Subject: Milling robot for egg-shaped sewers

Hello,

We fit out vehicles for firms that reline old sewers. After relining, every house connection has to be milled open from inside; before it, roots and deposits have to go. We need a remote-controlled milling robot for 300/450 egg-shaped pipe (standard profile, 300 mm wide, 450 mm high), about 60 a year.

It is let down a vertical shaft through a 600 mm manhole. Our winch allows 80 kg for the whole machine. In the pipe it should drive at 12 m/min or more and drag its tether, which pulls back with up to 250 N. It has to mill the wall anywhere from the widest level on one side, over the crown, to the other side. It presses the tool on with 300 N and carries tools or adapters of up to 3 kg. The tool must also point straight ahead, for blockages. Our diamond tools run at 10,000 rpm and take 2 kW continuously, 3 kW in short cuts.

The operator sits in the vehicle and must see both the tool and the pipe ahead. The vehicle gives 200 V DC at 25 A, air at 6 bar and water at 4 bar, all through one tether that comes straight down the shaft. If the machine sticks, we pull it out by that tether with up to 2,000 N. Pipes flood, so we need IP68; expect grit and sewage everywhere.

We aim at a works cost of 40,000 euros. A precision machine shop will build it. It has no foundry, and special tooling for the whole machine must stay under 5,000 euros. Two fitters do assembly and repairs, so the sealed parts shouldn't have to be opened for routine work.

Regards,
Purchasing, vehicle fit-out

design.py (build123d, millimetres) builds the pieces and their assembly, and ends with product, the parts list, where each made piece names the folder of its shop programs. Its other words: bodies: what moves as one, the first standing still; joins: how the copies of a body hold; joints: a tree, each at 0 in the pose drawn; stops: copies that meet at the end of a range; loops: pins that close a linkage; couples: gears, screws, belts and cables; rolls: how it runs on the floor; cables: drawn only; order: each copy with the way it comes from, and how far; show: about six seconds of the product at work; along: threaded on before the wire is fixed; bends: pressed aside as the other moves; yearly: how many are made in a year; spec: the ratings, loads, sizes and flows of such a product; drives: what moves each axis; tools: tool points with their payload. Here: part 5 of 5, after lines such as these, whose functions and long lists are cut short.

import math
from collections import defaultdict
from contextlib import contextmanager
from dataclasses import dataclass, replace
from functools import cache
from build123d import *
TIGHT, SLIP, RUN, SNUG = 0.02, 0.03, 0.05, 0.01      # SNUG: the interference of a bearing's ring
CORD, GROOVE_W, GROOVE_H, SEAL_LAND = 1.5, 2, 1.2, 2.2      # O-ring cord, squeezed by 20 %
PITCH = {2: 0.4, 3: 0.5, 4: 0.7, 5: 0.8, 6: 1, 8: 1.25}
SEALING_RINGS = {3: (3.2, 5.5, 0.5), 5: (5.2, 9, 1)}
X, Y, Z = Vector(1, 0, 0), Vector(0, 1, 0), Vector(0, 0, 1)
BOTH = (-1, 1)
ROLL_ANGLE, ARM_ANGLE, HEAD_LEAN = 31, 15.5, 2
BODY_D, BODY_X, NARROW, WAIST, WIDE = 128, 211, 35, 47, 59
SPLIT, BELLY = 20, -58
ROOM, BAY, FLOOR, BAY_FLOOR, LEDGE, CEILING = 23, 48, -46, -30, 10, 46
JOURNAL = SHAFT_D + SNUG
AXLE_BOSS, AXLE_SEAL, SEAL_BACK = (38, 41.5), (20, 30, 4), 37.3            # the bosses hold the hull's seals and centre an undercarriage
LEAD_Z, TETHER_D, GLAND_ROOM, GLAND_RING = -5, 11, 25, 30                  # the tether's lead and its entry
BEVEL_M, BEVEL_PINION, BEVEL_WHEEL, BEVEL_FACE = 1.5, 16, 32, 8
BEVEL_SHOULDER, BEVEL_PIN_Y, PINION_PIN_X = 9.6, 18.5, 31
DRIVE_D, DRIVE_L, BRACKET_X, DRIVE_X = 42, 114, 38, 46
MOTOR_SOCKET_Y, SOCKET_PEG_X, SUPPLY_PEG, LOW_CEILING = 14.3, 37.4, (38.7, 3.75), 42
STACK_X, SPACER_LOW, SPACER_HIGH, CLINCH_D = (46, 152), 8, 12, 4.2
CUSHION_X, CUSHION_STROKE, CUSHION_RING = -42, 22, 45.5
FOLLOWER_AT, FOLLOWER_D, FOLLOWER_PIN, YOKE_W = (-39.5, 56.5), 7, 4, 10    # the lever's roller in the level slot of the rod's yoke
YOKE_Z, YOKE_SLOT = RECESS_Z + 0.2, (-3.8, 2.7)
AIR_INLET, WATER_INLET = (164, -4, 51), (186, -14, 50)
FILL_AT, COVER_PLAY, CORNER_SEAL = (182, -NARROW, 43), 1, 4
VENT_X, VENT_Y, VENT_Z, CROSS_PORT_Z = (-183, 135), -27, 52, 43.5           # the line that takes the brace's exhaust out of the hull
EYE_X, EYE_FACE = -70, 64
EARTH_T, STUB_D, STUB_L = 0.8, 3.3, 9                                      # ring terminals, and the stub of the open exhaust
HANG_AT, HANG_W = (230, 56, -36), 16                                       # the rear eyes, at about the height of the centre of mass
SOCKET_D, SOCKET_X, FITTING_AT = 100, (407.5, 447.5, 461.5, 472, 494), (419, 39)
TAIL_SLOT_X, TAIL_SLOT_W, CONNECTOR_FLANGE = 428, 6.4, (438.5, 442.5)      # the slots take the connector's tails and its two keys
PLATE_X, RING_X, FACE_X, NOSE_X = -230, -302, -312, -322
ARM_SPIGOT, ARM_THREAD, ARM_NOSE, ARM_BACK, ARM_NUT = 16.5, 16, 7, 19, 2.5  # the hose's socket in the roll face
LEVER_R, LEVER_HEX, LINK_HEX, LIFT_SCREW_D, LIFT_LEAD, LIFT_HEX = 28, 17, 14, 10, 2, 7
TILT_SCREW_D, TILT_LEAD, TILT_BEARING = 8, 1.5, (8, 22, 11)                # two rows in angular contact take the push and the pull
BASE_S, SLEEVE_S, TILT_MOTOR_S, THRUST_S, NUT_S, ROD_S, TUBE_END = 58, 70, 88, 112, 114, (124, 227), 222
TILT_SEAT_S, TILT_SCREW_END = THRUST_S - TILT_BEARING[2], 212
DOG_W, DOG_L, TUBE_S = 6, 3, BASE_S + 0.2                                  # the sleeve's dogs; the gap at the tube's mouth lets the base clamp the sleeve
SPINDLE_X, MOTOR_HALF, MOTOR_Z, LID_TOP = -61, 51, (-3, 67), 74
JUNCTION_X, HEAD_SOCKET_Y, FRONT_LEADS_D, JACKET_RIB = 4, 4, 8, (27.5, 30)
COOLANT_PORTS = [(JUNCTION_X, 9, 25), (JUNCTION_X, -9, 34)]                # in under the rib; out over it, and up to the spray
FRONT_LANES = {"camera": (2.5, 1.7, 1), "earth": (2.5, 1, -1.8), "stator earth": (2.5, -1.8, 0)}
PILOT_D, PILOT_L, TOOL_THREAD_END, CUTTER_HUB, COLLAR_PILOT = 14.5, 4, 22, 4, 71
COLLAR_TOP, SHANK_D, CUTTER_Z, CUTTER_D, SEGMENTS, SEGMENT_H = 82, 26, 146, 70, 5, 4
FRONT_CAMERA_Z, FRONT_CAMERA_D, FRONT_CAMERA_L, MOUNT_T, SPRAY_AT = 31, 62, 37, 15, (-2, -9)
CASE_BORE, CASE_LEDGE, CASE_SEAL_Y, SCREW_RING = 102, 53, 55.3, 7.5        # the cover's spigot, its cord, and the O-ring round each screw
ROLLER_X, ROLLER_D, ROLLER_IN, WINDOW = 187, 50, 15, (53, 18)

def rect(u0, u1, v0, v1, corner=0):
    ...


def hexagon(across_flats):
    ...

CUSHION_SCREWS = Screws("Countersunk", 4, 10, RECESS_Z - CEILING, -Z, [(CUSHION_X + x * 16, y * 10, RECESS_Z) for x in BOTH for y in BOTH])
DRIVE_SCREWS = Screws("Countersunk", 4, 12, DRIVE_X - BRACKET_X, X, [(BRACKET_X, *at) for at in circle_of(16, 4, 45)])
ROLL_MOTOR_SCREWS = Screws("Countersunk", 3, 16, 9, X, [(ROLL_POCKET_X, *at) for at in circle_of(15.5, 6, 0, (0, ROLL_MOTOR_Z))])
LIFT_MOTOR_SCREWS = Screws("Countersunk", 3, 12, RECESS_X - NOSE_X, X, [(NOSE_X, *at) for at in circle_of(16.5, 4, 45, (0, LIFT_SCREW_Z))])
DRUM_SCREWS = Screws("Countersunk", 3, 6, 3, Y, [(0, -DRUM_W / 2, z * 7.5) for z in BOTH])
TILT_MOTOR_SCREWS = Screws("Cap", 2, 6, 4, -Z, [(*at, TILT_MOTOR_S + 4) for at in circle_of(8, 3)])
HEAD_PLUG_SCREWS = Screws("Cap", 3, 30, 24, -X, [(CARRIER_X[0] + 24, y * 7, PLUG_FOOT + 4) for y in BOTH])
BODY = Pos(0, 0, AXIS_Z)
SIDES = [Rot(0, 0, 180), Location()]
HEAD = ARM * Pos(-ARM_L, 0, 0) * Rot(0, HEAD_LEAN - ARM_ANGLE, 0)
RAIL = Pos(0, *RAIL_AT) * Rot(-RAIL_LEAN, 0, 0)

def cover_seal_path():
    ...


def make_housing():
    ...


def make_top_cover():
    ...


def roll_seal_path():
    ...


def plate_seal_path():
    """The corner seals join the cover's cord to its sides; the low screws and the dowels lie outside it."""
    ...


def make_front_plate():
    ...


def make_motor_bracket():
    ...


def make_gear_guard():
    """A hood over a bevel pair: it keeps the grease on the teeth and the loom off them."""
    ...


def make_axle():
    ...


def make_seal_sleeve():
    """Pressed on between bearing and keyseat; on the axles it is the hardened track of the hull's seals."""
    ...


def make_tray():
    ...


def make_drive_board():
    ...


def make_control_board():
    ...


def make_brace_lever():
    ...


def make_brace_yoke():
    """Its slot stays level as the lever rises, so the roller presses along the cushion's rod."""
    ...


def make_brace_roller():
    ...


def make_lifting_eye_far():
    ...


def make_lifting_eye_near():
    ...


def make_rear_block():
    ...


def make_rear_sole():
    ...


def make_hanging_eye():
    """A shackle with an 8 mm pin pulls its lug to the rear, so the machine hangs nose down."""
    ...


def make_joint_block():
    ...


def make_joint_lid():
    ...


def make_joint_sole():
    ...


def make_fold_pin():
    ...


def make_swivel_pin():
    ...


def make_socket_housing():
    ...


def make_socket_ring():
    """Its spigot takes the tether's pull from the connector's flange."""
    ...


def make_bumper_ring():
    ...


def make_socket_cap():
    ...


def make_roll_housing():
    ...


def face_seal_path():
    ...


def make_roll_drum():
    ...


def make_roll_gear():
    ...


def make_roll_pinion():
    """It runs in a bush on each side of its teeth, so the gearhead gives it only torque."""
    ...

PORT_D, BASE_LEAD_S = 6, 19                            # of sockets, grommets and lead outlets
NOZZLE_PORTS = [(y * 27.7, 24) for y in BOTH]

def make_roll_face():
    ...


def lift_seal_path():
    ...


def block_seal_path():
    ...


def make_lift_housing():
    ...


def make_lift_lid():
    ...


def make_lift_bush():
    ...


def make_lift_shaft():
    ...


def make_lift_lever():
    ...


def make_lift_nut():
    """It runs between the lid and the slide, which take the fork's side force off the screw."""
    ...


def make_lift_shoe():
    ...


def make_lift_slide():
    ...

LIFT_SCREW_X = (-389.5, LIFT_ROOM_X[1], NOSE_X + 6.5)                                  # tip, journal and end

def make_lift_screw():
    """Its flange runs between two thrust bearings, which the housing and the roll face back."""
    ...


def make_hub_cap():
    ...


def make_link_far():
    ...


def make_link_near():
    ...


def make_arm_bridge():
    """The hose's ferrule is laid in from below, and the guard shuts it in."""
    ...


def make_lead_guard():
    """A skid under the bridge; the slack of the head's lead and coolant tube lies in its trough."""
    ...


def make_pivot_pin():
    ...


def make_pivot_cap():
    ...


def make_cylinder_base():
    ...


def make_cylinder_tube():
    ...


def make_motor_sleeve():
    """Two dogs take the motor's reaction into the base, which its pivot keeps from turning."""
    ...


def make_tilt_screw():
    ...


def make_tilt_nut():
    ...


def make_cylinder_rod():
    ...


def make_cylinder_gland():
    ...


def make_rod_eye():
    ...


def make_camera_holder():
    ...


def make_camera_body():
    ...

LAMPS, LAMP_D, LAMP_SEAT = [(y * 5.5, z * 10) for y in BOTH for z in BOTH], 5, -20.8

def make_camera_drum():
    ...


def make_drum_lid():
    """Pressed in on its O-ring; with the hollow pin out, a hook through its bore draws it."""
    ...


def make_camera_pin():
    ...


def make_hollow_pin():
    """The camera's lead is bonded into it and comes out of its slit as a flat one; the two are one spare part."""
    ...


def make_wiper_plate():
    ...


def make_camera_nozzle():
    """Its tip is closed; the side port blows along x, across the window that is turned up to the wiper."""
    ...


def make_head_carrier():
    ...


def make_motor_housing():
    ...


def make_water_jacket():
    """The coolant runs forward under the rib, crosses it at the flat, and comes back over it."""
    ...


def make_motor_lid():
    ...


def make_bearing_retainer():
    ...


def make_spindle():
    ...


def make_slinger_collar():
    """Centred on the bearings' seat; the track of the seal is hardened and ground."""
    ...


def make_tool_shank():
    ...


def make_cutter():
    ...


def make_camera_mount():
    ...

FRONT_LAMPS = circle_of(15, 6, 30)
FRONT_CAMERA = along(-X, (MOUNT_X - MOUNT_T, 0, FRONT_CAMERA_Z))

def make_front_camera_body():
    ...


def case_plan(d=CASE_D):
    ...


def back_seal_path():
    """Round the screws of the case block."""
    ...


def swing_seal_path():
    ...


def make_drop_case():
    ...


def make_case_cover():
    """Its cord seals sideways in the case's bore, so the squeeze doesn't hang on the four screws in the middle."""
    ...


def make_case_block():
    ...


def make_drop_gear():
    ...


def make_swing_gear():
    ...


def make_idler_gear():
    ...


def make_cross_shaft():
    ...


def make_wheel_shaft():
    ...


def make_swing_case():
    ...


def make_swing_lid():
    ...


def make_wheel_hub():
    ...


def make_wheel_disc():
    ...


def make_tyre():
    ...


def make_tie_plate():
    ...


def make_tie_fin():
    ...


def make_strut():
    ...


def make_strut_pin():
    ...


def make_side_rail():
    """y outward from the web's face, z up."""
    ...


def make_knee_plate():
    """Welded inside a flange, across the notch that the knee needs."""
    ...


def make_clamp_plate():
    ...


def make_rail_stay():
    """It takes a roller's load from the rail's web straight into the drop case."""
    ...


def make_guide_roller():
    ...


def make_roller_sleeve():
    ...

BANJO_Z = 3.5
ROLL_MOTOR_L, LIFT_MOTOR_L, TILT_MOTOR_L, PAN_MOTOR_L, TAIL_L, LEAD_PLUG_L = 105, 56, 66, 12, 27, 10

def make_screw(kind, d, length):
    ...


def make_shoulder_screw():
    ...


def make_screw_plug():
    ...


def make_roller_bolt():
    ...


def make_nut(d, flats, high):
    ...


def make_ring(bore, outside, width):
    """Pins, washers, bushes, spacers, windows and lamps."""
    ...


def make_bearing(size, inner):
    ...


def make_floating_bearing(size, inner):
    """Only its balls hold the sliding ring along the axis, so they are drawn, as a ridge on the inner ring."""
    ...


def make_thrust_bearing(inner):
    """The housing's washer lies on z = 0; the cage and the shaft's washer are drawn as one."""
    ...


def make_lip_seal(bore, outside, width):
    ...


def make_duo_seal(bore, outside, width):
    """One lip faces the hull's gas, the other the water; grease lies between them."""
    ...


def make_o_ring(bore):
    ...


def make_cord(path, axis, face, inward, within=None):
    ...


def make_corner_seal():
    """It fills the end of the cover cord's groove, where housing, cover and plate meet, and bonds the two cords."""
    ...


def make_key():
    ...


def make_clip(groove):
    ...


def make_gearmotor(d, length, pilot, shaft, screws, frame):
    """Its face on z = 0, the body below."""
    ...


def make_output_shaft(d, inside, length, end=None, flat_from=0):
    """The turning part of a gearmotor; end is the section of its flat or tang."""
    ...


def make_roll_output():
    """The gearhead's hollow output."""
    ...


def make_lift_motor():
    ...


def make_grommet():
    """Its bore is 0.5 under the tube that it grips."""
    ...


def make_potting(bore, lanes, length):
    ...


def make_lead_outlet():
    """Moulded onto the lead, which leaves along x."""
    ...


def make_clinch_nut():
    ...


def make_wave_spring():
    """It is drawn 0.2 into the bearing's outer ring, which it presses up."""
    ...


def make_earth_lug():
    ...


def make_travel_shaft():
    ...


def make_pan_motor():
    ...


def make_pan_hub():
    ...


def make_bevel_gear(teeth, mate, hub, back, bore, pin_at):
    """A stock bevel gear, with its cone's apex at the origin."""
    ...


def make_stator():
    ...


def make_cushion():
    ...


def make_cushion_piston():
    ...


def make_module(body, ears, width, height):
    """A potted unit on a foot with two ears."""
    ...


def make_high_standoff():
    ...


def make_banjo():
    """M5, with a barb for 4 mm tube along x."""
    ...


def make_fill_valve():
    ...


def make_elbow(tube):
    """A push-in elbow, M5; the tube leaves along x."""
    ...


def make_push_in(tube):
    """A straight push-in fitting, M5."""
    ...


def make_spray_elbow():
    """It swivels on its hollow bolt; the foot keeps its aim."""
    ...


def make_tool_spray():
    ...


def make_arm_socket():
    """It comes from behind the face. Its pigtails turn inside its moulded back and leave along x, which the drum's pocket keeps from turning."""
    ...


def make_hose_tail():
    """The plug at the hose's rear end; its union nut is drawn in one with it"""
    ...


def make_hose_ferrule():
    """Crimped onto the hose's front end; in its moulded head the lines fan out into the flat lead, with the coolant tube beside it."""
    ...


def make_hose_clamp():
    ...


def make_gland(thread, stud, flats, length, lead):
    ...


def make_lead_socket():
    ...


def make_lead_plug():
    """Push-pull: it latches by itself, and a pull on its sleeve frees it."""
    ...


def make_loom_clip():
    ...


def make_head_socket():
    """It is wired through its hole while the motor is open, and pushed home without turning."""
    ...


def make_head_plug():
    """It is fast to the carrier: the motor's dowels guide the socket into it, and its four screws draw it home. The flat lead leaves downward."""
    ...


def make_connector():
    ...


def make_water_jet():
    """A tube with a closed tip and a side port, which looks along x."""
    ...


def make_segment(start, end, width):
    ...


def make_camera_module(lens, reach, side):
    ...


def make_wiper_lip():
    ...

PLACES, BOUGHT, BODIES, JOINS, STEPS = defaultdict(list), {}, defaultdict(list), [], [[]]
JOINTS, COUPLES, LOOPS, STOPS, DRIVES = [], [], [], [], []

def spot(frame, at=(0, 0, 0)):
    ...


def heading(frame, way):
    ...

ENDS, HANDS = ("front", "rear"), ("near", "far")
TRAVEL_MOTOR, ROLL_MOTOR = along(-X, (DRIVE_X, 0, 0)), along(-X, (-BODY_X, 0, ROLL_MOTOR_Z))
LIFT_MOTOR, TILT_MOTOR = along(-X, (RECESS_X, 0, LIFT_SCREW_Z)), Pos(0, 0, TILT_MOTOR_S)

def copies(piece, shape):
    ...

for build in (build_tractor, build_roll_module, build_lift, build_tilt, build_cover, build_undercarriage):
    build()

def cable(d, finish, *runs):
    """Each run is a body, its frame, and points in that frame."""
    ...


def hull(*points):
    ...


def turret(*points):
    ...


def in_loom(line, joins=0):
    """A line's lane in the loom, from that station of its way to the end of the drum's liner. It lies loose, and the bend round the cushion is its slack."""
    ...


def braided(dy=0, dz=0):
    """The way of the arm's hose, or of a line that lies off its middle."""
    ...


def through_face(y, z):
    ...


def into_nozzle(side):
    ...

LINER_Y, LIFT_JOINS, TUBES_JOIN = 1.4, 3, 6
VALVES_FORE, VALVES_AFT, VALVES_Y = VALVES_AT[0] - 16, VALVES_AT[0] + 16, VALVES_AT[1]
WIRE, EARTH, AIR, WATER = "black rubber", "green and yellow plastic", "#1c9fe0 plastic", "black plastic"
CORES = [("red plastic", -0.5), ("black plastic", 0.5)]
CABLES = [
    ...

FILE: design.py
    *[cable(0.8, core, ("head", HEAD * FRONT_CAMERA, (0.7 * x + off, 0.7 * y, FRONT_CAMERA_L - 14), (x + off, y, FRONT_CAMERA_L - 10), (x + off, y, FRONT_CAMERA_L - 3.5)))
      for x, y in FRONT_LAMPS for core, off in CORES],
    cable(19, "#8a8880 plastic", *braided()),
    *[cable(4, colour, ("socket", BODY, *[(TAIL_SLOT_X + BANJO_Z, side * y, 0) for y in (16, FITTING_AT[1] - 4)])) for colour, side in zip((AIR, WATER), BOTH)],
    cable(6, AIR, ("socket", BODY, (FITTING_AT[0], -FITTING_AT[1], 10), (418, -39, 30), (395, -30, 76)), ("joint block", BODY, (336, -15, 96)), hull((260, -7, 74), (205, -4, 59), (AIR_INLET[0] + 6, AIR_INLET[1], AIR_INLET[2] + 5.5))),
    cable(4, WATER, ("socket", BODY, (*FITTING_AT, 10), (417, 38, 30), (396, 28, 70)), ("joint block", BODY, (351, 15, 86)), hull((280, -6, 66), (225, -14, 54), (WATER_INLET[0] + 6, WATER_INLET[1], WATER_INLET[2] + 4.5))),
    cable(4, AIR, hull((VALVES_AFT, VALVES_Y + 3, 25), (51, -28, 25), (83, -21, 28), (104, -11, 37), (115, -8, 39), (121, -9, 41), (VENT_X[1], -22, CROSS_PORT_Z))),
    cable(4, "black plastic", hull(*[(x, VENT_Y, VENT_Z + 4.5) for x in (VENT_X[0] + 6, 0, VENT_X[1] - 6)])),
    cable(4, AIR, hull(*[(AIR_INLET[0] - x, AIR_INLET[1], LOW_CEILING - BANJO_Z) for x in (4, 12)], (113, -4, 39), (108, -5, 39), (99, -8, 37), (82, -18, 25), (65, -25, 20), (VALVES_AFT, VALVES_Y, 20))),
    cable(4, WATER, hull(*[(WATER_INLET[0] - x, WATER_INLET[1], LOW_CEILING - BANJO_Z) for x in (4, 12)], (130, -14, 39), (104, -18, 39), (95, -22, 37), (79, -29, 31), (56, -35, 23), (VALVES_AFT, VALVES_Y - 3, 18))),
    cable(4, AIR, hull((VALVES_FORE, VALVES_Y + 4, 17), (-9, -23, 16), (CUSHION_X + 19, -16, 15))),
    cable(4, AIR, hull((VALVES_FORE, VALVES_Y, 24), (-8, -31, 23), (-43, -28, 18), (-69, -20, 15), (-99, -16, 12)), *in_loom("air", TUBES_JOIN),
          turret((-262, -16, 14), (-289, -19, 15), (-294, -20, 16), *through_face(*NOZZLE_PORTS[0]), (-329, -30, 26), (-340, -40, 38), (-350, -48, 58), (-348, -46, 78), (-335, -36, 85), (-326, -27, 76), (-329, -24, 64), *into_nozzle(-1))),
    cable(4, WATER, hull((VALVES_FORE, VALVES_Y - 4, 20), (-6, -35, 21), (-35, -33, 22), (-73, -16, 21), (-97, -13, 19)), *in_loom("rinse", TUBES_JOIN),
          turret((-257, -3, 14), (-271, 7, 17), (-284, 13, 13), *through_face(*NOZZLE_PORTS[1]), (-329, 30, 26), (-338, 39, 38), (-340, 46, 54), (-331, 42, 68), (-326, 31, 67), (-330, 24, 62), *into_nozzle(1))),
]


if __name__ == "__main__":
    assembly = Compound(children=[
        *copies("Housing", make_housing()),  # Housing
        *copies("Rear block", make_rear_block()),  # Rear block
        *copies("Rear sole", make_rear_sole()),  # Rear sole
        *copies("Hanging eye", make_hanging_eye()),  # Hanging eye
        *copies("Axle", make_axle()),  # Axle
        *copies("Seal sleeve", make_seal_sleeve()),  # Seal sleeve
        *copies("Motor bracket", make_motor_bracket()),  # Motor bracket
        *copies("Gear guard", make_gear_guard()),  # Gear guard
        *copies("Front plate", make_front_plate()),  # Front plate
        *copies("Roll pinion", make_roll_pinion()),  # Roll pinion
        *copies("Roll housing", make_roll_housing()),  # Roll housing
        *copies("Roll drum", make_roll_drum()),  # Roll drum
        *copies("Roll gear", make_roll_gear()),  # Roll gear
        *copies("Tray", make_tray()),  # Tray
        *copies("Drive board", make_drive_board()),  # Drive board
        *copies("Control board", make_control_board()),  # Control board
        *copies("Top cover", make_top_cover()),  # Top cover
        *copies("Brace lever", make_brace_lever()),  # Brace lever
        *copies("Brace yoke", make_brace_yoke()),  # Brace yoke
        *copies("Brace roller", make_brace_roller()),  # Brace roller
        *copies("Joint block", make_joint_block()),  # Joint block
        *copies("Joint lid", make_joint_lid()),  # Joint lid
        *copies("Swivel pin", make_swivel_pin()),  # Swivel pin
        *copies("Socket housing", make_socket_housing()),  # Socket housing
        *copies("Socket ring", make_socket_ring()),  # Socket ring
        *copies("Bumper ring", make_bumper_ring()),  # Bumper ring
        *copies("Socket cap", make_socket_cap()),  # Socket cap
        *copies("Joint sole", make_joint_sole()),  # Joint sole
        *copies("Fold pin", make_fold_pin()),  # Fold pin
        *copies("Roll face", make_roll_face()),  # Roll face
        *copies("Lift housing", make_lift_housing()),  # Lift housing
        *copies("Lift bush", make_lift_bush()),  # Lift bush
        *copies("Lift lever", make_lift_lever()),  # Lift lever
        *copies("Lift slide", make_lift_slide()),  # Lift slide
        *copies("Lift nut", make_lift_nut()),  # Lift nut
        *copies("Lift shoe", make_lift_shoe()),  # Lift shoe
        *copies("Lift screw", make_lift_screw()),  # Lift screw
        *copies("Lift lid", make_lift_lid()),  # Lift lid
        *copies("Camera holder", make_camera_holder()),  # Camera holder
        *copies("Camera body", make_camera_body()),  # Camera body
        *copies("Camera drum", make_camera_drum()),  # Camera drum
        *copies("Drum lid", make_drum_lid()),  # Drum lid
        *copies("Camera pin", make_camera_pin()),  # Camera pin
        *copies("Hollow pin", make_hollow_pin()),  # Hollow pin
        *copies("Wiper plate", make_wiper_plate()),  # Wiper plate
        *copies("Camera nozzle", make_camera_nozzle()),  # Camera nozzle
        *copies("Lift shaft", make_lift_shaft()),  # Lift shaft
        *copies("Link far", make_link_far()),  # Link far
        *copies("Hub cap", make_hub_cap()),  # Hub cap
        *copies("Arm bridge", make_arm_bridge()),  # Arm bridge
        *copies("Lead guard", make_lead_guard()),  # Lead guard
        *copies("Link near", make_link_near()),  # Link near
        *copies("Head carrier", make_head_carrier()),  # Head carrier
        *copies("Motor housing", make_motor_housing()),  # Motor housing
        *copies("Water jacket", make_water_jacket()),  # Water jacket
        *copies("Motor lid", make_motor_lid()),  # Motor lid
        *copies("Bearing retainer", make_bearing_retainer()),  # Bearing retainer
        *copies("Spindle", make_spindle()),  # Spindle
        *copies("Slinger collar", make_slinger_collar()),  # Slinger collar
        *copies("Front camera body", make_front_camera_body()),  # Front camera body
        *copies("Camera mount", make_camera_mount()),  # Camera mount
        *copies("Tool shank", make_tool_shank()),  # Tool shank
        *copies("Cutter", make_cutter()),  # Cutter
        *copies("Pivot pin", make_pivot_pin()),  # Pivot pin
        *copies("Pivot cap", make_pivot_cap()),  # Pivot cap
        *copies("Cylinder tube", make_cylinder_tube()),  # Cylinder tube
        *copies("Motor sleeve", make_motor_sleeve()),  # Motor sleeve
        *copies("Tilt screw", make_tilt_screw()),  # Tilt screw
        *copies("Cylinder base", make_cylinder_base()),  # Cylinder base
        *copies("Cylinder rod", make_cylinder_rod()),  # Cylinder rod
        *copies("Tilt nut", make_tilt_nut()),  # Tilt nut
        *copies("Cylinder gland", make_cylinder_gland()),  # Cylinder gland
        *copies("Rod eye", make_rod_eye()),  # Rod eye
        *copies("Drop case", make_drop_case()),  # Drop case
        *copies("Tie plate", make_tie_plate()),  # Tie plate
        *copies("Tie fin", make_tie_fin()),  # Tie fin
        *copies("Case block", make_case_block()),  # Case block
        *copies("Swing case", make_swing_case()),  # Swing case
        *copies("Wheel shaft", make_wheel_shaft()),  # Wheel shaft
        *copies("Swing gear", make_swing_gear()),  # Swing gear
        *copies("Cross shaft", make_cross_shaft()),  # Cross shaft
        *copies("Idler gear", make_idler_gear()),  # Idler gear
        *copies("Swing lid", make_swing_lid()),  # Swing lid
        *copies("Drop gear", make_drop_gear()),  # Drop gear
        *copies("Case cover", make_case_cover()),  # Case cover
        *copies("Strut", make_strut()),  # Strut
        *copies("Strut pin", make_strut_pin()),  # Strut pin
        *copies("Wheel hub", make_wheel_hub()),  # Wheel hub
        *copies("Tyre", make_tyre()),  # Tyre
        *copies("Wheel disc", make_wheel_disc()),  # Wheel disc
        *copies("Lifting eye near", make_lifting_eye_near()),  # Lifting eye near
        *copies("Side rail", make_side_rail()),  # Side rail
        *copies("Rail stay", make_rail_stay()),  # Rail stay
        *copies("Knee plate", make_knee_plate()),  # Knee plate
        *copies("Clamp plate", make_clamp_plate()),  # Clamp plate
        *copies("Roller sleeve", make_roller_sleeve()),  # Roller sleeve
        *copies("Guide roller", make_guide_roller()),  # Guide roller
        *copies("Lifting eye far", make_lifting_eye_far()),  # Lifting eye far
        *copies("Cable gland", make_gland(20, 8, 22, 16.5, TETHER_D)),  # Cable gland
        *copies("Earth lug", make_earth_lug()),  # Earth lug
        *copies("Lock washer", make_ring(4.3, 8, EARTH_T)),  # Lock washer
        *copies("Converter", make_module(68, 40, 22, 30)),  # Converter
        *copies("Inverter", make_module(68, 40, 22, 30)),  # Inverter
        *copies("Bevel wheel", make_bevel_gear(BEVEL_WHEEL, BEVEL_PINION, 26, ROOM - 0.5, JOURNAL + TIGHT, BEVEL_PIN_Y)),  # Bevel wheel
        *copies("Key", make_key()),  # Key
        *copies("Travel motor", make_gearmotor(DRIVE_D, DRIVE_L, (20, 2), 10, DRIVE_SCREWS, TRAVEL_MOTOR)),  # Travel motor
        *copies("Travel motor shaft", make_travel_shaft()),  # Travel motor shaft
        *copies("Bevel pinion", make_bevel_gear(BEVEL_PINION, BEVEL_WHEEL, 18, 35, 10, PINION_PIN_X)),  # Bevel pinion
        *copies("Plate cord", make_cord(plate_seal_path(), X, -BODY_X, -1)),  # Plate cord
        *copies("Roll motor", make_gearmotor(DRIVE_D, ROLL_MOTOR_L, (22, 2), 16, ROLL_MOTOR_SCREWS, ROLL_MOTOR)),  # Roll motor
        *copies("Roll motor shaft", make_roll_output()),  # Roll motor shaft
        *copies("Roll cord", make_cord(roll_seal_path(), X, PLATE_X, 1)),  # Roll cord
        *copies("Low standoff", make_ring(3, CLINCH_D, SPACER_LOW)),  # Low standoff
        *copies("Clinch nut", make_clinch_nut()),  # Clinch nut
        *copies("High standoff", make_high_standoff()),  # High standoff
        *copies("Valve island", make_module(32, 20, 15, 16)),  # Valve island
        *copies("Cover cord", make_cord(cover_seal_path(), Z, SPLIT, -1, rect(CORNER_SEAL - BODY_X, BODY_X, -WIDE, WIDE))),  # Cover cord
        *copies("Corner seal", make_corner_seal()),  # Corner seal
        *copies("Hose stub", make_ring(2.4, STUB_D - 0.1, STUB_L)),  # Hose stub
        *copies("Brace cushion", make_cushion()),  # Brace cushion
        *copies("Cushion piston", make_cushion_piston()),  # Cushion piston
        *copies("Brace follower", make_ring(FOLLOWER_PIN + SLIP, FOLLOWER_D, YOKE_W)),  # Brace follower
        *copies("Air inlet", make_elbow(6)),  # Air inlet
        *copies("Elbow", make_elbow(4)),  # Elbow
        *copies("Banjo", make_banjo()),  # Banjo
        *copies("Vent valve", make_ring(1.5, 4, 4)),  # Vent valve
        *copies("Fill valve", make_fill_valve()),  # Fill valve
        *copies("Connector", make_connector()),  # Connector
        *copies("Bumper sleeve", make_ring(4.3, 6, SOCKET_X[3] - SOCKET_X[2])),  # Bumper sleeve
        *copies("Air fitting", make_push_in(6)),  # Air fitting
        *copies("Push-in fitting", make_push_in(4)),  # Push-in fitting
        *copies("Face cord", make_cord(face_seal_path(), X, FACE_X, 1)),  # Face cord
        *copies("Lift motor", make_lift_motor()),  # Lift motor
        *copies("Lift motor shaft", make_output_shaft(8, 0.2 * (LIFT_MOTOR_L - 12), 13.5, hexagon(LIFT_HEX), 1)),  # Lift motor shaft
        *copies("Lead socket", make_lead_socket()),  # Lead socket
        *copies("Lead plug", make_lead_plug()),  # Lead plug
        *copies("Arm socket", make_arm_socket()),  # Arm socket
        *copies("Socket nut", make_nut(ARM_THREAD, 20, ARM_NUT)),  # Socket nut
        *copies("Tube grommet", make_grommet()),  # Tube grommet
        *copies("Lift cord", make_cord(lift_seal_path(), Z, 0, -1)),  # Lift cord
        *copies("Block cord", make_cord(block_seal_path(), X, NOSE_X, -1)),  # Block cord
        *copies("Work camera module", make_camera_module(7.95, 4.5, 10)),  # Work camera module
        *copies("Work window", make_ring(0, 11.9, 2)),  # Work window
        *copies("Lamp", make_ring(0, LAMP_D - 0.1, 3)),  # Lamp
        *copies("Pan motor", make_pan_motor()),  # Pan motor
        *copies("Pan motor hub", make_pan_hub()),  # Pan motor hub
        *copies("Wiper lip", make_wiper_lip()),  # Wiper lip
        *copies("Hose tail", make_hose_tail()),  # Hose tail
        *copies("Hose ferrule", make_hose_ferrule()),  # Hose ferrule
        *copies("Hose clamp", make_hose_clamp()),  # Hose clamp
        *copies("Stator", make_stator()),  # Stator
        *copies("Rotor", make_ring(20, 43, 27)),  # Rotor
        *copies("Wave spring", make_wave_spring()),  # Wave spring
        *copies("Head socket", make_head_socket()),  # Head socket
        *copies("Head plug", make_head_plug()),  # Head plug
        *copies("Motor potting", make_potting(FRONT_LEADS_D, FRONT_LANES.values(), 7)),  # Motor potting
        *copies("Lead outlet", make_lead_outlet()),  # Lead outlet
        *copies("Loom clip", make_loom_clip()),  # Loom clip
        *copies("Water jet", make_water_jet()),  # Water jet
        *copies("Spray elbow", make_spray_elbow()),  # Spray elbow
        *copies("Tool spray", make_tool_spray()),  # Tool spray
        *copies("Front camera module", make_camera_module(11.95, 6, 22)),  # Front camera module
        *copies("Front window", make_ring(0, 15.9, 2)),  # Front window
        *copies("Long segment", make_segment(8, 34, 8)),  # Long segment
        *copies("Rim segment", make_segment(28, 36, 24)),  # Rim segment
        *copies("Tilt motor", make_gearmotor(22, TILT_MOTOR_L, (10, 2), 6, TILT_MOTOR_SCREWS, TILT_MOTOR)),  # Tilt motor
        *copies("Tilt motor shaft", make_output_shaft(6, 0.2 * TILT_MOTOR_L, 11.4, rect(-4, 4, -0.97, 0.97), 7.9)),  # Tilt motor shaft
        *copies("Shoulder screw", make_shoulder_screw()),  # Shoulder screw
        *copies("Screw plug", make_screw_plug()),  # Screw plug
        *copies("Case cord", make_cord(case_plan(CASE_BORE - 2 * GROOVE_H + CORD), Y, CASE_SEAL_Y, 0)),  # Case cord
        *copies("Back cord", make_cord(back_seal_path(), Y, NARROW, 1)),  # Back cord
        *copies("Swing cord", make_cord(swing_seal_path(), Z, 0, -1)),  # Swing cord
        *copies("Roller bolt", make_roller_bolt()),  # Roller bolt
        *copies("Roller nut", make_nut(8, 13, 6.8)),  # Roller nut
        *copies("Clip 12", make_clip(12)),  # Clip 12
        *copies("Clip 6", make_clip(6)),  # Clip 6
        *copies("Lock nut M12", make_nut(12, 18, 6)),  # Lock nut M12
        *copies("Lock nut M8", make_nut(8, 13, 4)),  # Lock nut M8
        *copies("Washer M8", make_ring(8.4, 16, 1.6)),  # Washer M8
        *copies("Washer M4", make_ring(4.3, 9, 0.8)),  # Washer M4
        *copies("Bearing 6001 inner", make_floating_bearing("6001", inner=True)),  # Bearing 6001 inner
        *copies("Bearing 6001 outer", make_floating_bearing("6001", inner=False)),  # Bearing 6001 outer
        *copies("Bearing 30-8 inner", make_bearing("30-8", inner=True)),  # Bearing 30-8 inner
        *copies("Bearing 30-8 outer", make_bearing("30-8", inner=False)),  # Bearing 30-8 outer
        *copies("Bearing 6809 inner", make_bearing("6809", inner=True)),  # Bearing 6809 inner
        *copies("Bearing 6809 outer", make_bearing("6809", inner=False)),  # Bearing 6809 outer
        *copies("Bearing 6814 inner", make_floating_bearing("6814", inner=True)),  # Bearing 6814 inner
        *copies("Bearing 6814 outer", make_floating_bearing("6814", inner=False)),  # Bearing 6814 outer
        *copies("Bearing 6902 inner", make_bearing("6902", inner=True)),  # Bearing 6902 inner
        *copies("Bearing 6902 outer", make_bearing("6902", inner=False)),  # Bearing 6902 outer
        *copies("Bearing 7903 inner", make_bearing("7903", inner=True)),  # Bearing 7903 inner
        *copies("Bearing 7903 outer", make_bearing("7903", inner=False)),  # Bearing 7903 outer
        *copies("Bearing AXK1226 inner", make_thrust_bearing(inner=True)),  # Bearing AXK1226 inner
        *copies("Bearing AXK1226 outer", make_thrust_bearing(inner=False)),  # Bearing AXK1226 outer
        *copies("Bush 10x12x10", make_ring(10 + RUN, 12, 10)),  # Bush 10x12x10
        *copies("Bush 10x12x16", make_ring(10 + RUN, 12, 16)),  # Bush 10x12x16
        *copies("Bush 10x12x9", make_ring(10 + RUN, 12, 9)),  # Bush 10x12x9
        *copies("Bush 10x14x16", make_ring(10 + RUN, 14, 16)),  # Bush 10x14x16
        *copies("Bush 12x14x6", make_ring(12 + RUN, 14, 6)),  # Bush 12x14x6
        *copies("Bush 16x18x10", make_ring(16 + RUN, 18, 10)),  # Bush 16x18x10

        *copies("Bush 16x18x6", make_ring(16 + RUN, 18, 6)),  # Bush 16x18x6
        *copies("Bush 20x22x25", make_ring(20 + RUN, 22, 25)),  # Bush 20x22x25
        *copies("Bush 8x10x10", make_ring(8 + RUN, 10, 10)),  # Bush 8x10x10
        *copies("Button screw M4x10", make_screw("Button", 4, 10)),  # Button screw M4x10
        *copies("Button screw M5x10", make_screw("Button", 5, 10)),  # Button screw M5x10
        *copies("Button screw M5x12", make_screw("Button", 5, 12)),  # Button screw M5x12
        *copies("Button screw M5x8", make_screw("Button", 5, 8)),  # Button screw M5x8
        *copies("Button screw M6x12", make_screw("Button", 6, 12)),  # Button screw M6x12
        *copies("Button screw M6x25", make_screw("Button", 6, 25)),  # Button screw M6x25
        *copies("Cap screw M2x6", make_screw("Cap", 2, 6)),  # Cap screw M2x6
        *copies("Cap screw M3x10", make_screw("Cap", 3, 10)),  # Cap screw M3x10
        *copies("Cap screw M3x20", make_screw("Cap", 3, 20)),  # Cap screw M3x20
        *copies("Cap screw M3x30", make_screw("Cap", 3, 30)),  # Cap screw M3x30
        *copies("Cap screw M3x5", make_screw("Cap", 3, 5)),  # Cap screw M3x5
        *copies("Cap screw M3x6", make_screw("Cap", 3, 6)),  # Cap screw M3x6
        *copies("Cap screw M3x8", make_screw("Cap", 3, 8)),  # Cap screw M3x8
        *copies("Cap screw M4x10", make_screw("Cap", 4, 10)),  # Cap screw M4x10
        *copies("Cap screw M4x12", make_screw("Cap", 4, 12)),  # Cap screw M4x12
        *copies("Cap screw M4x16", make_screw("Cap", 4, 16)),  # Cap screw M4x16
        *copies("Cap screw M4x30", make_screw("Cap", 4, 30)),  # Cap screw M4x30
        *copies("Cap screw M4x35", make_screw("Cap", 4, 35)),  # Cap screw M4x35
        *copies("Cap screw M4x5", make_screw("Cap", 4, 5)),  # Cap screw M4x5
        *copies("Cap screw M4x55", make_screw("Cap", 4, 55)),  # Cap screw M4x55
        *copies("Cap screw M4x6", make_screw("Cap", 4, 6)),  # Cap screw M4x6
        *copies("Cap screw M4x8", make_screw("Cap", 4, 8)),  # Cap screw M4x8
        *copies("Cap screw M5x12", make_screw("Cap", 5, 12)),  # Cap screw M5x12
        *copies("Cap screw M5x20", make_screw("Cap", 5, 20)),  # Cap screw M5x20
        *copies("Cap screw M5x25", make_screw("Cap", 5, 25)),  # Cap screw M5x25
        *copies("Cap screw M5x30", make_screw("Cap", 5, 30)),  # Cap screw M5x30
        *copies("Cap screw M5x35", make_screw("Cap", 5, 35)),  # Cap screw M5x35
        *copies("Cap screw M6x16", make_screw("Cap", 6, 16)),  # Cap screw M6x16
        *copies("Cap screw M6x30", make_screw("Cap", 6, 30)),  # Cap screw M6x30
        *copies("Cap screw M8x25", make_screw("Cap", 8, 25)),  # Cap screw M8x25
        *copies("Countersunk screw M3x12", make_screw("Countersunk", 3, 12)),  # Countersunk screw M3x12
        *copies("Countersunk screw M3x16", make_screw("Countersunk", 3, 16)),  # Countersunk screw M3x16
        *copies("Countersunk screw M3x20", make_screw("Countersunk", 3, 20)),  # Countersunk screw M3x20
        *copies("Countersunk screw M3x6", make_screw("Countersunk", 3, 6)),  # Countersunk screw M3x6
        *copies("Countersunk screw M4x10", make_screw("Countersunk", 4, 10)),  # Countersunk screw M4x10
        *copies("Countersunk screw M4x12", make_screw("Countersunk", 4, 12)),  # Countersunk screw M4x12
        *copies("Countersunk screw M4x20", make_screw("Countersunk", 4, 20)),  # Countersunk screw M4x20
        *copies("Countersunk screw M4x25", make_screw("Countersunk", 4, 25)),  # Countersunk screw M4x25
        *copies("Countersunk screw M5x12", make_screw("Countersunk", 5, 12)),  # Countersunk screw M5x12
        *copies("Countersunk screw M5x16", make_screw("Countersunk", 5, 16)),  # Countersunk screw M5x16
        *copies("Countersunk screw M5x20", make_screw("Countersunk", 5, 20)),  # Countersunk screw M5x20
        *copies("Countersunk screw M5x25", make_screw("Countersunk", 5, 25)),  # Countersunk screw M5x25
        *copies("Countersunk screw M6x16", make_screw("Countersunk", 6, 16)),  # Countersunk screw M6x16
        *copies("Dowel 10x25", make_ring(0, 10, 25)),  # Dowel 10x25
        *copies("Dowel 4x12", make_ring(0, 4, 12)),  # Dowel 4x12
        *copies("Dowel 5x10", make_ring(0, 5, 10)),  # Dowel 5x10
        *copies("Dowel 5x12", make_ring(0, 5, 12)),  # Dowel 5x12
        *copies("Dowel 6x32", make_ring(0, 6, 32)),  # Dowel 6x32
        *copies("Hard dowel 4x10", make_ring(0, 4, 10)),  # Hard dowel 4x10
        *copies("Hard dowel 4x18", make_ring(0, 4, 18)),  # Hard dowel 4x18
        *copies("Hard dowel 4x26", make_ring(0, 4, 26)),  # Hard dowel 4x26
        *copies("Hard dowel 4x32", make_ring(0, 4, 32)),  # Hard dowel 4x32
        *copies("Hard dowel 5x45", make_ring(0, 5, 45)),  # Hard dowel 5x45
        *copies("O-ring 11.5", make_o_ring(11.5)),  # O-ring 11.5
        *copies("O-ring 12.5", make_o_ring(12.5)),  # O-ring 12.5
        *copies("O-ring 14", make_o_ring(14)),  # O-ring 14
        *copies("O-ring 15.4", make_o_ring(15.4)),  # O-ring 15.4
        *copies("O-ring 17.6", make_o_ring(17.6)),  # O-ring 17.6
        *copies("O-ring 20.5", make_o_ring(20.5)),  # O-ring 20.5
        *copies("O-ring 24.6", make_o_ring(24.6)),  # O-ring 24.6
        *copies("O-ring 28.5", make_o_ring(28.5)),  # O-ring 28.5
        *copies("O-ring 3", make_o_ring(3)),  # O-ring 3
        *copies("O-ring 37.6", make_o_ring(37.6)),  # O-ring 37.6
        *copies("O-ring 41.6", make_o_ring(41.6)),  # O-ring 41.6
        *copies("O-ring 44", make_o_ring(44)),  # O-ring 44
        *copies("O-ring 56", make_o_ring(56)),  # O-ring 56
        *copies("O-ring 6", make_o_ring(6)),  # O-ring 6
        *copies("O-ring 66", make_o_ring(66)),  # O-ring 66
        *copies("O-ring 81.5", make_o_ring(81.5)),  # O-ring 81.5
        *copies("O-ring 83.5", make_o_ring(83.5)),  # O-ring 83.5
        *copies("O-ring 87.5", make_o_ring(87.5)),  # O-ring 87.5
        *copies("Seal 15x23x3", make_lip_seal(15, 23, 3)),  # Seal 15x23x3
        *copies("Seal 16x22x3", make_lip_seal(16, 22, 3)),  # Seal 16x22x3
        *copies("Seal 20x30x4", make_lip_seal(*AXLE_SEAL)),  # Seal 20x30x4
        *copies("Seal 22x32x5", make_lip_seal(22, 32, 5)),  # Seal 22x32x5
        *copies("Seal 75x90x8", make_duo_seal(75, 90, 8)),  # Seal 75x90x8
        *copies("Sealing ring 3", make_ring(*SEALING_RINGS[3])),  # Sealing ring 3
        *copies("Sealing ring 5", make_ring(*SEALING_RINGS[5])),  # Sealing ring 5
        *copies("Set screw M4x16", make_screw("Set", 4, 16)),  # Set screw M4x16
        *copies("Set screw M4x4", make_screw("Set", 4, 4)),  # Set screw M4x4
        *copies("Set screw M5x4", make_screw("Set", 5, 4)),  # Set screw M5x4
    ])

STAINLESS, SHEET, ALUMINIUM, BRONZE, ACETAL = "stainless steel 316", "stainless steel 304", "aluminium 6061-T6", "phosphor bronze", "acetal (POM)"
GEAR_STEEL = "case-hardening steel 16MnCr5"
SHAFT_STEEL, TOUGH_STEEL = "stainless steel 420", "alloy steel 42CrMo4"       # both are bought quenched and tempered
BLACK, SATIN, BLASTED, BLUE = "black anodised", "stainless steel", "stainless steel", "#1f6fb8 paint"
MADE = {
    (STAINLESS, SATIN): ["Housing", "Front plate", "Lifting eye far", "Lifting eye near", "Hanging eye", "Rear block", "Rear sole", "Joint block", "Joint lid", "Joint sole", "Fold pin", "Swivel pin",
                         "Socket housing", "Socket ring", "Roll housing", "Roll drum", "Roll face", "Lift housing", "Link far", "Link near", "Hub cap", "Pivot cap",
                         "Cylinder base", "Cylinder tube", "Cylinder rod", "Rod eye", "Camera pin", "Hollow pin", "Wiper plate", "Camera nozzle", "Tool shank",
                         "Wheel hub", "Wheel disc", "Strut pin"],
    (SHAFT_STEEL, SATIN): ["Axle", "Cross shaft", "Wheel shaft", "Lift shaft", "Lift screw", "Lift shoe", "Tilt screw", "Pivot pin", "Spindle", "Slinger collar", "Seal sleeve", "Brace yoke",
                           "Lift slide"],
    (SHEET, BLASTED): ["Lift lid", "Knee plate", "Tie plate", "Tie fin", "Strut", "Side rail", "Clamp plate"],
    (ALUMINIUM, BLACK): ["Top cover", "Brace lever", "Arm bridge", "Lead guard", "Camera holder", "Camera body", "Camera drum", "Drum lid", "Head carrier", "Motor housing", "Motor lid",
                         "Camera mount", "Front camera body", "Drop case", "Case cover", "Case block", "Rail stay"],
    (ALUMINIUM, "aluminium"): ["Motor bracket", "Tray", "Motor sleeve", "Water jacket", "Bearing retainer", "Swing case", "Swing lid"],
    (GEAR_STEEL, "steel"): ["Roll gear", "Roll pinion", "Drop gear", "Swing gear", "Idler gear"],
    (BRONZE, "bronze"): ["Lift bush", "Lift nut", "Tilt nut", "Roller sleeve"],
    (ACETAL, "black plastic"): ["Brace roller", "Bumper ring", "Socket cap", "Cylinder gland"],
    (ACETAL, "white plastic"): ["Guide roller"],
    ("PA12", "grey plastic"): ["Gear guard"],
    (TOUGH_STEEL, "steel"): ["Lift lever"],
    (TOUGH_STEEL, BLUE): ["Cutter"],               # only its diamond segments cut
    ("rubber NBR", "#8f4a40 rubber"): ["Tyre"],
    ("FR4", "green"): ["Drive board", "Control board"],
}


def thread(male, d, pitch, start, end):
    """A thread; its ends are points, or places on the z axis."""
    return {"male": male, "d": d, "pitch": pitch, **{word: list(at) if isinstance(at, tuple) else [0, 0, at] for word, at in (("from", start), ("to", end))}}


THREADS = {     # between made pieces
    "Lift screw": [thread(True, LIFT_SCREW_D, LIFT_LEAD, (LIFT_SCREW_X[0], 0, 0), (LIFT_SCREW_X[1] - 4, 0, 0))],
    "Lift nut": [thread(False, LIFT_SCREW_D, LIFT_LEAD, (-10, 0, 0), (10, 0, 0))],
    "Brace yoke": [thread(True, 6, PITCH[6], YOKE_Z - 9, YOKE_Z - 2)],
    "Cylinder base": [thread(True, 27, 1, BASE_S + GROOVE_W, SLEEVE_S)],
    "Cylinder tube": [thread(False, 27, 1, TUBE_S, SLEEVE_S + 0.5), thread(False, 22, 1, TUBE_END - 12, TUBE_END)],
    "Cylinder gland": [thread(True, 22, 1, TUBE_END - 10, TUBE_END - 2)],
    "Tilt screw": [thread(True, TILT_SCREW_D, TILT_LEAD, NUT_S + 3, TILT_SCREW_END), thread(True, 8, 1, 96, TILT_SEAT_S)],
    "Tilt nut": [thread(False, TILT_SCREW_D, TILT_LEAD, NUT_S, ROD_S[0] + 8), thread(True, 12, 1, ROD_S[0] + 2, ROD_S[0] + 8)],
    "Cylinder rod": [thread(False, 12, 1, ROD_S[0], ROD_S[0] + 10), thread(False, 12, 1, ROD_S[1] - 14, ROD_S[1])],
    "Rod eye": [thread(True, 12, 1, ROD_S[1] - 11, ROD_S[1] + 4)],
    "Spindle": [thread(True, 16, 1, COLLAR_PILOT + 2, COLLAR_TOP - 1), thread(True, 14, 1.5, COLLAR_TOP + PILOT_L + 3, COLLAR_TOP + TOOL_THREAD_END)],
    "Slinger collar": [thread(False, 16, 1, COLLAR_PILOT + 0.5, COLLAR_TOP)],
    "Tool shank": [thread(False, 14, 1.5, COLLAR_TOP, COLLAR_TOP + TOOL_THREAD_END + 3), thread(True, 12, 1.5, CUTTER_Z - CUTTER_HUB + 3, CUTTER_Z + 11)],
    "Cutter": [thread(False, 12, 1.5, -CUTTER_HUB, 11.5)],
}


def unit(pieces, name, grams, finish="steel", **more):
    """A bought part, or the fixed and the moving part of one."""
    for piece, weight in zip(pieces.split(", "), grams if isinstance(grams, tuple) else (grams,)):
        BOUGHT[piece] = {"bought": name, "finish": finish} | ({"grams": weight} if weight else {}) | more
        more = {}


M5_STUD = [thread(True, 5, 0.8, 0, -4)]
unit("Travel motor, Travel motor shaft", "DC motor 42 mm, 24 V 90 W, with planetary gear 43:1 (twin output bearings, 800 N radial) and encoder", (800, 40), threads=DRIVE_SCREWS.threads(6, TRAVEL_MOTOR))
unit("Roll motor, Roll motor shaft", "flat DC motor 42 mm, 24 V 50 W, with three-stage planetary gear 216:1 (18 N m, hollow hexagon output), brake and multi-turn absolute SSI encoder",
     (720, 30), threads=ROLL_MOTOR_SCREWS.threads(9, ROLL_MOTOR))
unit("Lift motor, Lift motor shaft", "flat DC motor 40 mm, 24 V 50 W, with strain wave gear 100:1 (7 N m) and multi-turn absolute SSI encoder", (300, 8), threads=LIFT_MOTOR_SCREWS.threads(6, LIFT_MOTOR))
unit("Tilt motor, Tilt motor shaft", "DC motor 22 mm, 24 V 20 W, with planetary gear 53:1 (0.8 N m) and multi-turn absolute SSI encoder", (130, 4), threads=TILT_MOTOR_SCREWS.threads(4, TILT_MOTOR))
unit("Pan motor, Pan motor hub", "flat DC motor 21 mm, 24 V 1 W, with gear (0.3 N m) and angle sensor", (18, 2), threads=DRUM_SCREWS.threads(5))
unit("Stator, Rotor", "frameless brushless motor 76 mm, 200 V 3.5 kW peak, 10000 rpm, with Hall sensors and thermistor", (680, 230), "copper")
unit("Brace cushion, Cushion piston", "rolling-diaphragm air cushion cylinder 45 mm, stroke 22, spring return, rod scraper, 8 bar", (140, 40), "aluminium", threads=CUSHION_SCREWS.threads(8))
BOUGHT["Cushion piston"]["threads"] = [thread(False, 6, PITCH[6], (CUSHION_X, 0, YOKE_Z), (CUSHION_X, 0, YOKE_Z - 12))]
unit("Brace follower", "PTFE-lined stainless roller 4 x 7 x 10", None, SATIN)
unit("Bevel pinion", "stock bevel gear, module 1.5, 16 teeth, hardened", 30)
unit("Bevel wheel", "stock bevel gear, module 1.5, 32 teeth, hardened", 105)
unit("Converter", "DC converter 200 V to 24 V 500 W, potted, with input fuse and two current-limited outputs", 130, "black plastic")
unit("Inverter", "three-phase inverter module 200 V 25 A, potted, with Hall and thermistor inputs and an isolated control port (enable, speed, tacho, temperature, fault)", 120, "aluminium")
unit("Valve island", "island of three solenoid valves 24 V 1 W, with a throttled air outlet and piped exhaust", 45, "black plastic")
unit("Connector", "hybrid supply socket M32, 250 V 25 A, IP68, with keyed flange, moulded-on lead and two barbed tails", 120, SATIN, threads=[thread(True, 32, 1.5, (SOCKET_X[3], 0, 0), (SOCKET_X[2] + 22, 0, 0))])
unit("Cable gland", "stainless cable gland M20x1.5 with its O-ring", 40, SATIN, threads=[thread(True, 20, 1.5, 0, -8)])
unit("Lead socket, Lead plug", "miniature keyed push-pull connector, 8 contacts and a vent way, IP68: socket M6x0.75 with O-ring and pigtail, moulded plug", (2, 2), SATIN, threads=[thread(True, PORT_D, 0.75, 0, -5)])
unit("Head socket", "hybrid flange socket for blind mating, 3 x 14 A (20 A peak), earth and 12 signals, 250 V, IP68", 18, "nickel")
unit("Head plug", "angled hybrid plug for blind mating, moulded onto the flat lead, IP68", 22, "black plastic", threads=HEAD_PLUG_SCREWS.threads(7.5))
unit("Arm socket", "angled hybrid bulkhead socket M16x1 with pigtails, 3 x 14 A (20 A peak), earth, 12 signals and a water coupling, 250 V, IP68 also when open", 25, SATIN,
     threads=[thread(True, ARM_THREAD, 1, ARM_NOSE, -0.5)])
unit("Socket nut", "thin nut M16x1", None, SATIN, threads=[thread(False, ARM_THREAD, 1, 0, ARM_NUT)])
unit("Hose tail", "keyed hybrid plug with union nut M16x1 and a tail for 19 mm hose, moulded onto the hose's lines, IP68", 35, SATIN, threads=[thread(False, ARM_THREAD, 1, ARM_NUT + 0.2, ARM_NOSE)])
unit("Hose ferrule", "crimp ferrule for 19 mm hose, moulded onto the flat lead and the coolant tube", 35, SATIN)
unit("Loom clip", "rubber-lined loom clip 14 mm with screw foot", 3, "black plastic")
# A segment is diamond in a hot-pressed metal bond; "steel" is only its foot, which takes the braze
unit("Long segment", "diamond segment 26 x 8 x 4, iron bond on a steel foot", 7, BLUE, material="steel")
unit("Rim segment", "diamond segment 24 x 7 x 4, iron bond on a steel foot", 6, BLUE, material="steel")
unit("Hose clamp", "hinge-bolt hose clamp 19 mm", 18, SATIN)
unit("Air inlet", "push-in elbow M5 for 6 mm tube", 7, "nickel", threads=M5_STUD)
unit("Banjo", "banjo fitting M5 with a barb for 4 mm tube", 3, "nickel", threads=M5_STUD)
unit("Fill valve", "gas fill valve M5 with sealing cap", 2, SATIN, threads=[thread(True, 5, 0.8, 0, -8)])
unit("Vent valve", "screw-in check valve M4", 0.3, SATIN, threads=[thread(True, 4, 0.7, 4, 0)])
unit("Hose stub", "stainless capillary tube 3.2 x 0.4", None, SATIN)
unit("Elbow", "push-in elbow M5 for 4 mm tube", 5, "nickel", threads=M5_STUD)
unit("Air fitting", "push-in fitting M5 for 6 mm tube", 5, "nickel", threads=M5_STUD)
unit("Push-in fitting", "push-in fitting M5 for 4 mm tube", 4, "nickel", threads=M5_STUD)
unit("Spray elbow", "swivel spray nozzle M5 with foot", 8, "black plastic", threads=M5_STUD)
unit("Tool spray", "swivel spray nozzle M5 with foot", 7, "nickel")
unit("Water jet", "stainless side-port needle 3 x 0.5, closed tip", None, SATIN)
unit("Work camera module", "colour camera module with focus lens, 5 V 1 W", 4, "black plastic")
unit("Front camera module", "colour camera module with M12 lens, 5 V 1 W", 14, "black plastic")
unit("Work window", "sapphire window 12 x 2", None, "clear", material="glass")
unit("Front window", "sapphire window 16 x 2", None, "clear", material="glass")
unit("Lamp", "white LED 1 W, 110 lm, with lens, 5 mm", 0.1, "white plastic")
unit("Wiper lip", "wiper lip profile", None, "black rubber", material="rubber NBR")
unit("Corner seal", "flange sealant, cured in place", None, "grey rubber", material="silicone")
unit("Tube grommet", "rubber sealing grommet, bore 3.5, for 4 mm tube in a 6 mm hole", None, "black rubber", material="rubber NBR")
unit("Earth lug", "ring terminal M4 for 2.5 mm2, cranked", None, "tin", material="copper")
unit("Lock washer", "serrated lock washer DIN 6798 A 4.3", None, SATIN)
unit("Wave spring", "wave spring washer 22 x 27.4 x 0.3 for a 6001, 3 high when free, 50 N as fitted", None, material="spring steel", flexible=True)
unit("Key", "parallel key DIN 6885 A 5x5x10", None)
unit("Shoulder screw", "shoulder screw ISO 7379 8x16 M6", None, SATIN, threads=[thread(True, 6, 1, -16, -25)])
unit("Screw plug", "slotted screw plug M8x1", None, SATIN, threads=[thread(True, 8, 1, 0, -3.4)])
unit("Lock nut M8", "ISO4035 M8x1", None)
unit("Lock nut M12", "ISO4035 M12x1", None, SATIN)
unit("Roller bolt", "ISO4017 M8x50", None, SATIN)
unit("Roller nut", "ISO4032 M8", None, SATIN)
unit("Washer M8", "ISO7089 M8", None, SATIN)
unit("Washer M4", "ISO7089 M4", None, SATIN)
unit("Bumper sleeve", "stainless compression limiter 4.3 x 6 x 10.5", None, SATIN)
unit("Clinch nut", "CLINCH M3", None)
unit("Low standoff", f"STANDOFF M3x{SPACER_LOW}", None)
unit("High standoff", f"hexagon standoff M3x{SPACER_HIGH}, male and female", None, "brass", threads=[thread(True, 3, 0.5, 0, -6), thread(False, 3, 0.5, SPACER_HIGH, SPACER_HIGH - 6)])
unit("Motor potting", "polyurethane potting resin", None, "black plastic", material="resin")
unit("Lead outlet", "low right-angle strain relief for a 6 mm hole, moulded onto the 3 mm lead", None, "black plastic", material="TPU")
for cord in ("Cover cord", "Plate cord", "Roll cord", "Face cord", "Lift cord", "Block cord", "Case cord", "Back cord", "Swing cord"):
    unit(cord, f"O-ring cord {CORD} mm, spliced", None, "black rubber", material="rubber NBR")


def pose(seconds, roll=0, cushion=0, rotate=0, lift=0, tilt=0, spindle=0, camera=0, **more):
    return {"move": {"roll": roll, "cushion": cushion, "rotate": rotate, "lift": lift, "near rod": tilt, "spindle": spindle, "camera": camera}, "seconds": seconds, **more}


product = {
    "name": "Sewer milling robot on an egg-profile undercarriage",
    "yearly": 60,
    "pieces": {piece: {"folder": piece.lower().replace(" ", "_"), "material": material, "finish": finish} | ({"threads": THREADS[piece]} if piece in THREADS else {})
               for (material, finish), pieces in MADE.items() for piece in pieces} | BOUGHT,
    "bodies": dict(BODIES),
    "joins": JOINS,
    "joints": JOINTS,
    "couples": COUPLES,
    "loops": LOOPS,
    "stops": STOPS,
    "drives": DRIVES,
    "bends": [["Wiper lip-1", "Camera drum-1"], ["Wiper lip-1", "Work window-1"]],
    "rolls": {"along": [-1, 0, 0], "wheels": [[f"{end} wheels", f"Tyre-{2 * k + n}"] for k, end in enumerate(ENDS) for n in (1, 2)]},
    "tools": [{"on": "Cutter-1", "at": spot(HEAD, (SPINDLE_X, 0, CUTTER_Z + 14)), "payload_kg": 3}],
    "cables": CABLES,
    "order": STEPS[0],
    "show": [pose(1.2, 250),
             pose(1, 250, 18, -ROLL_ANGLE, camera=25),
             pose(1.2, 250, 18, -ROLL_ANGLE, 28, 0, 1440, 35, light=True),
             pose(1.2, 250, 18, 35, 22, 0, 2880, 30),
             pose(1.6, 250, 18, 0, 5, 70, 4320)],
    "spec": {"grams": 55000 + 15000, "volts": 200, "watts": 3900, "ip": 68,
             "loads": [{"on": "Cutter-1", "newtons": 300, "way": heading(HEAD, -Z), "at": spot(HEAD, (SPINDLE_X, 0, CUTTER_Z + 11))},      # the feed force
                       {"on": "Guide roller-1", "newtons": 700, "way": heading(BODY * SIDES[0] * RAIL, -Y), "at": spot(BODY * SIDES[0] * RAIL, (-ROLLER_X, ROLLER_D / 2 - ROLLER_IN, 0))},      # from that feed, sideways
                       {"on": "Connector-1", "newtons": 2000, "way": [1, 0, 0], "at": spot(BODY, (SOCKET_X[3], 0, 0))},                     # pulled out by its tether
                       *({"on": f"Lifting eye {hand}-1", "newtons": 700, "way": [0, 0, 1], "at": spot(BODY, (EYE_X, side * (EYE_FACE - 2), 29))} for hand, side in zip(HANDS, BOTH)),
                       *({"on": f"Hanging eye-{k}", "newtons": 785, "way": [1, 0, 0], "at": spot(BODY, (HANG_AT[0] + 4.5, side * HANG_AT[1], HANG_AT[2]))} for k, side in zip((1, 2), BOTH))],      # 80 kg on either
             "flows": [{"of": "water", "bar": 4, "in": spot(HEAD, Vector(COOLANT_PORTS[0]) - X * 6), "out": spot(HEAD, (*SPRAY_AT, MOTOR_Z[1] - 8)), "bore": 2}]},
}
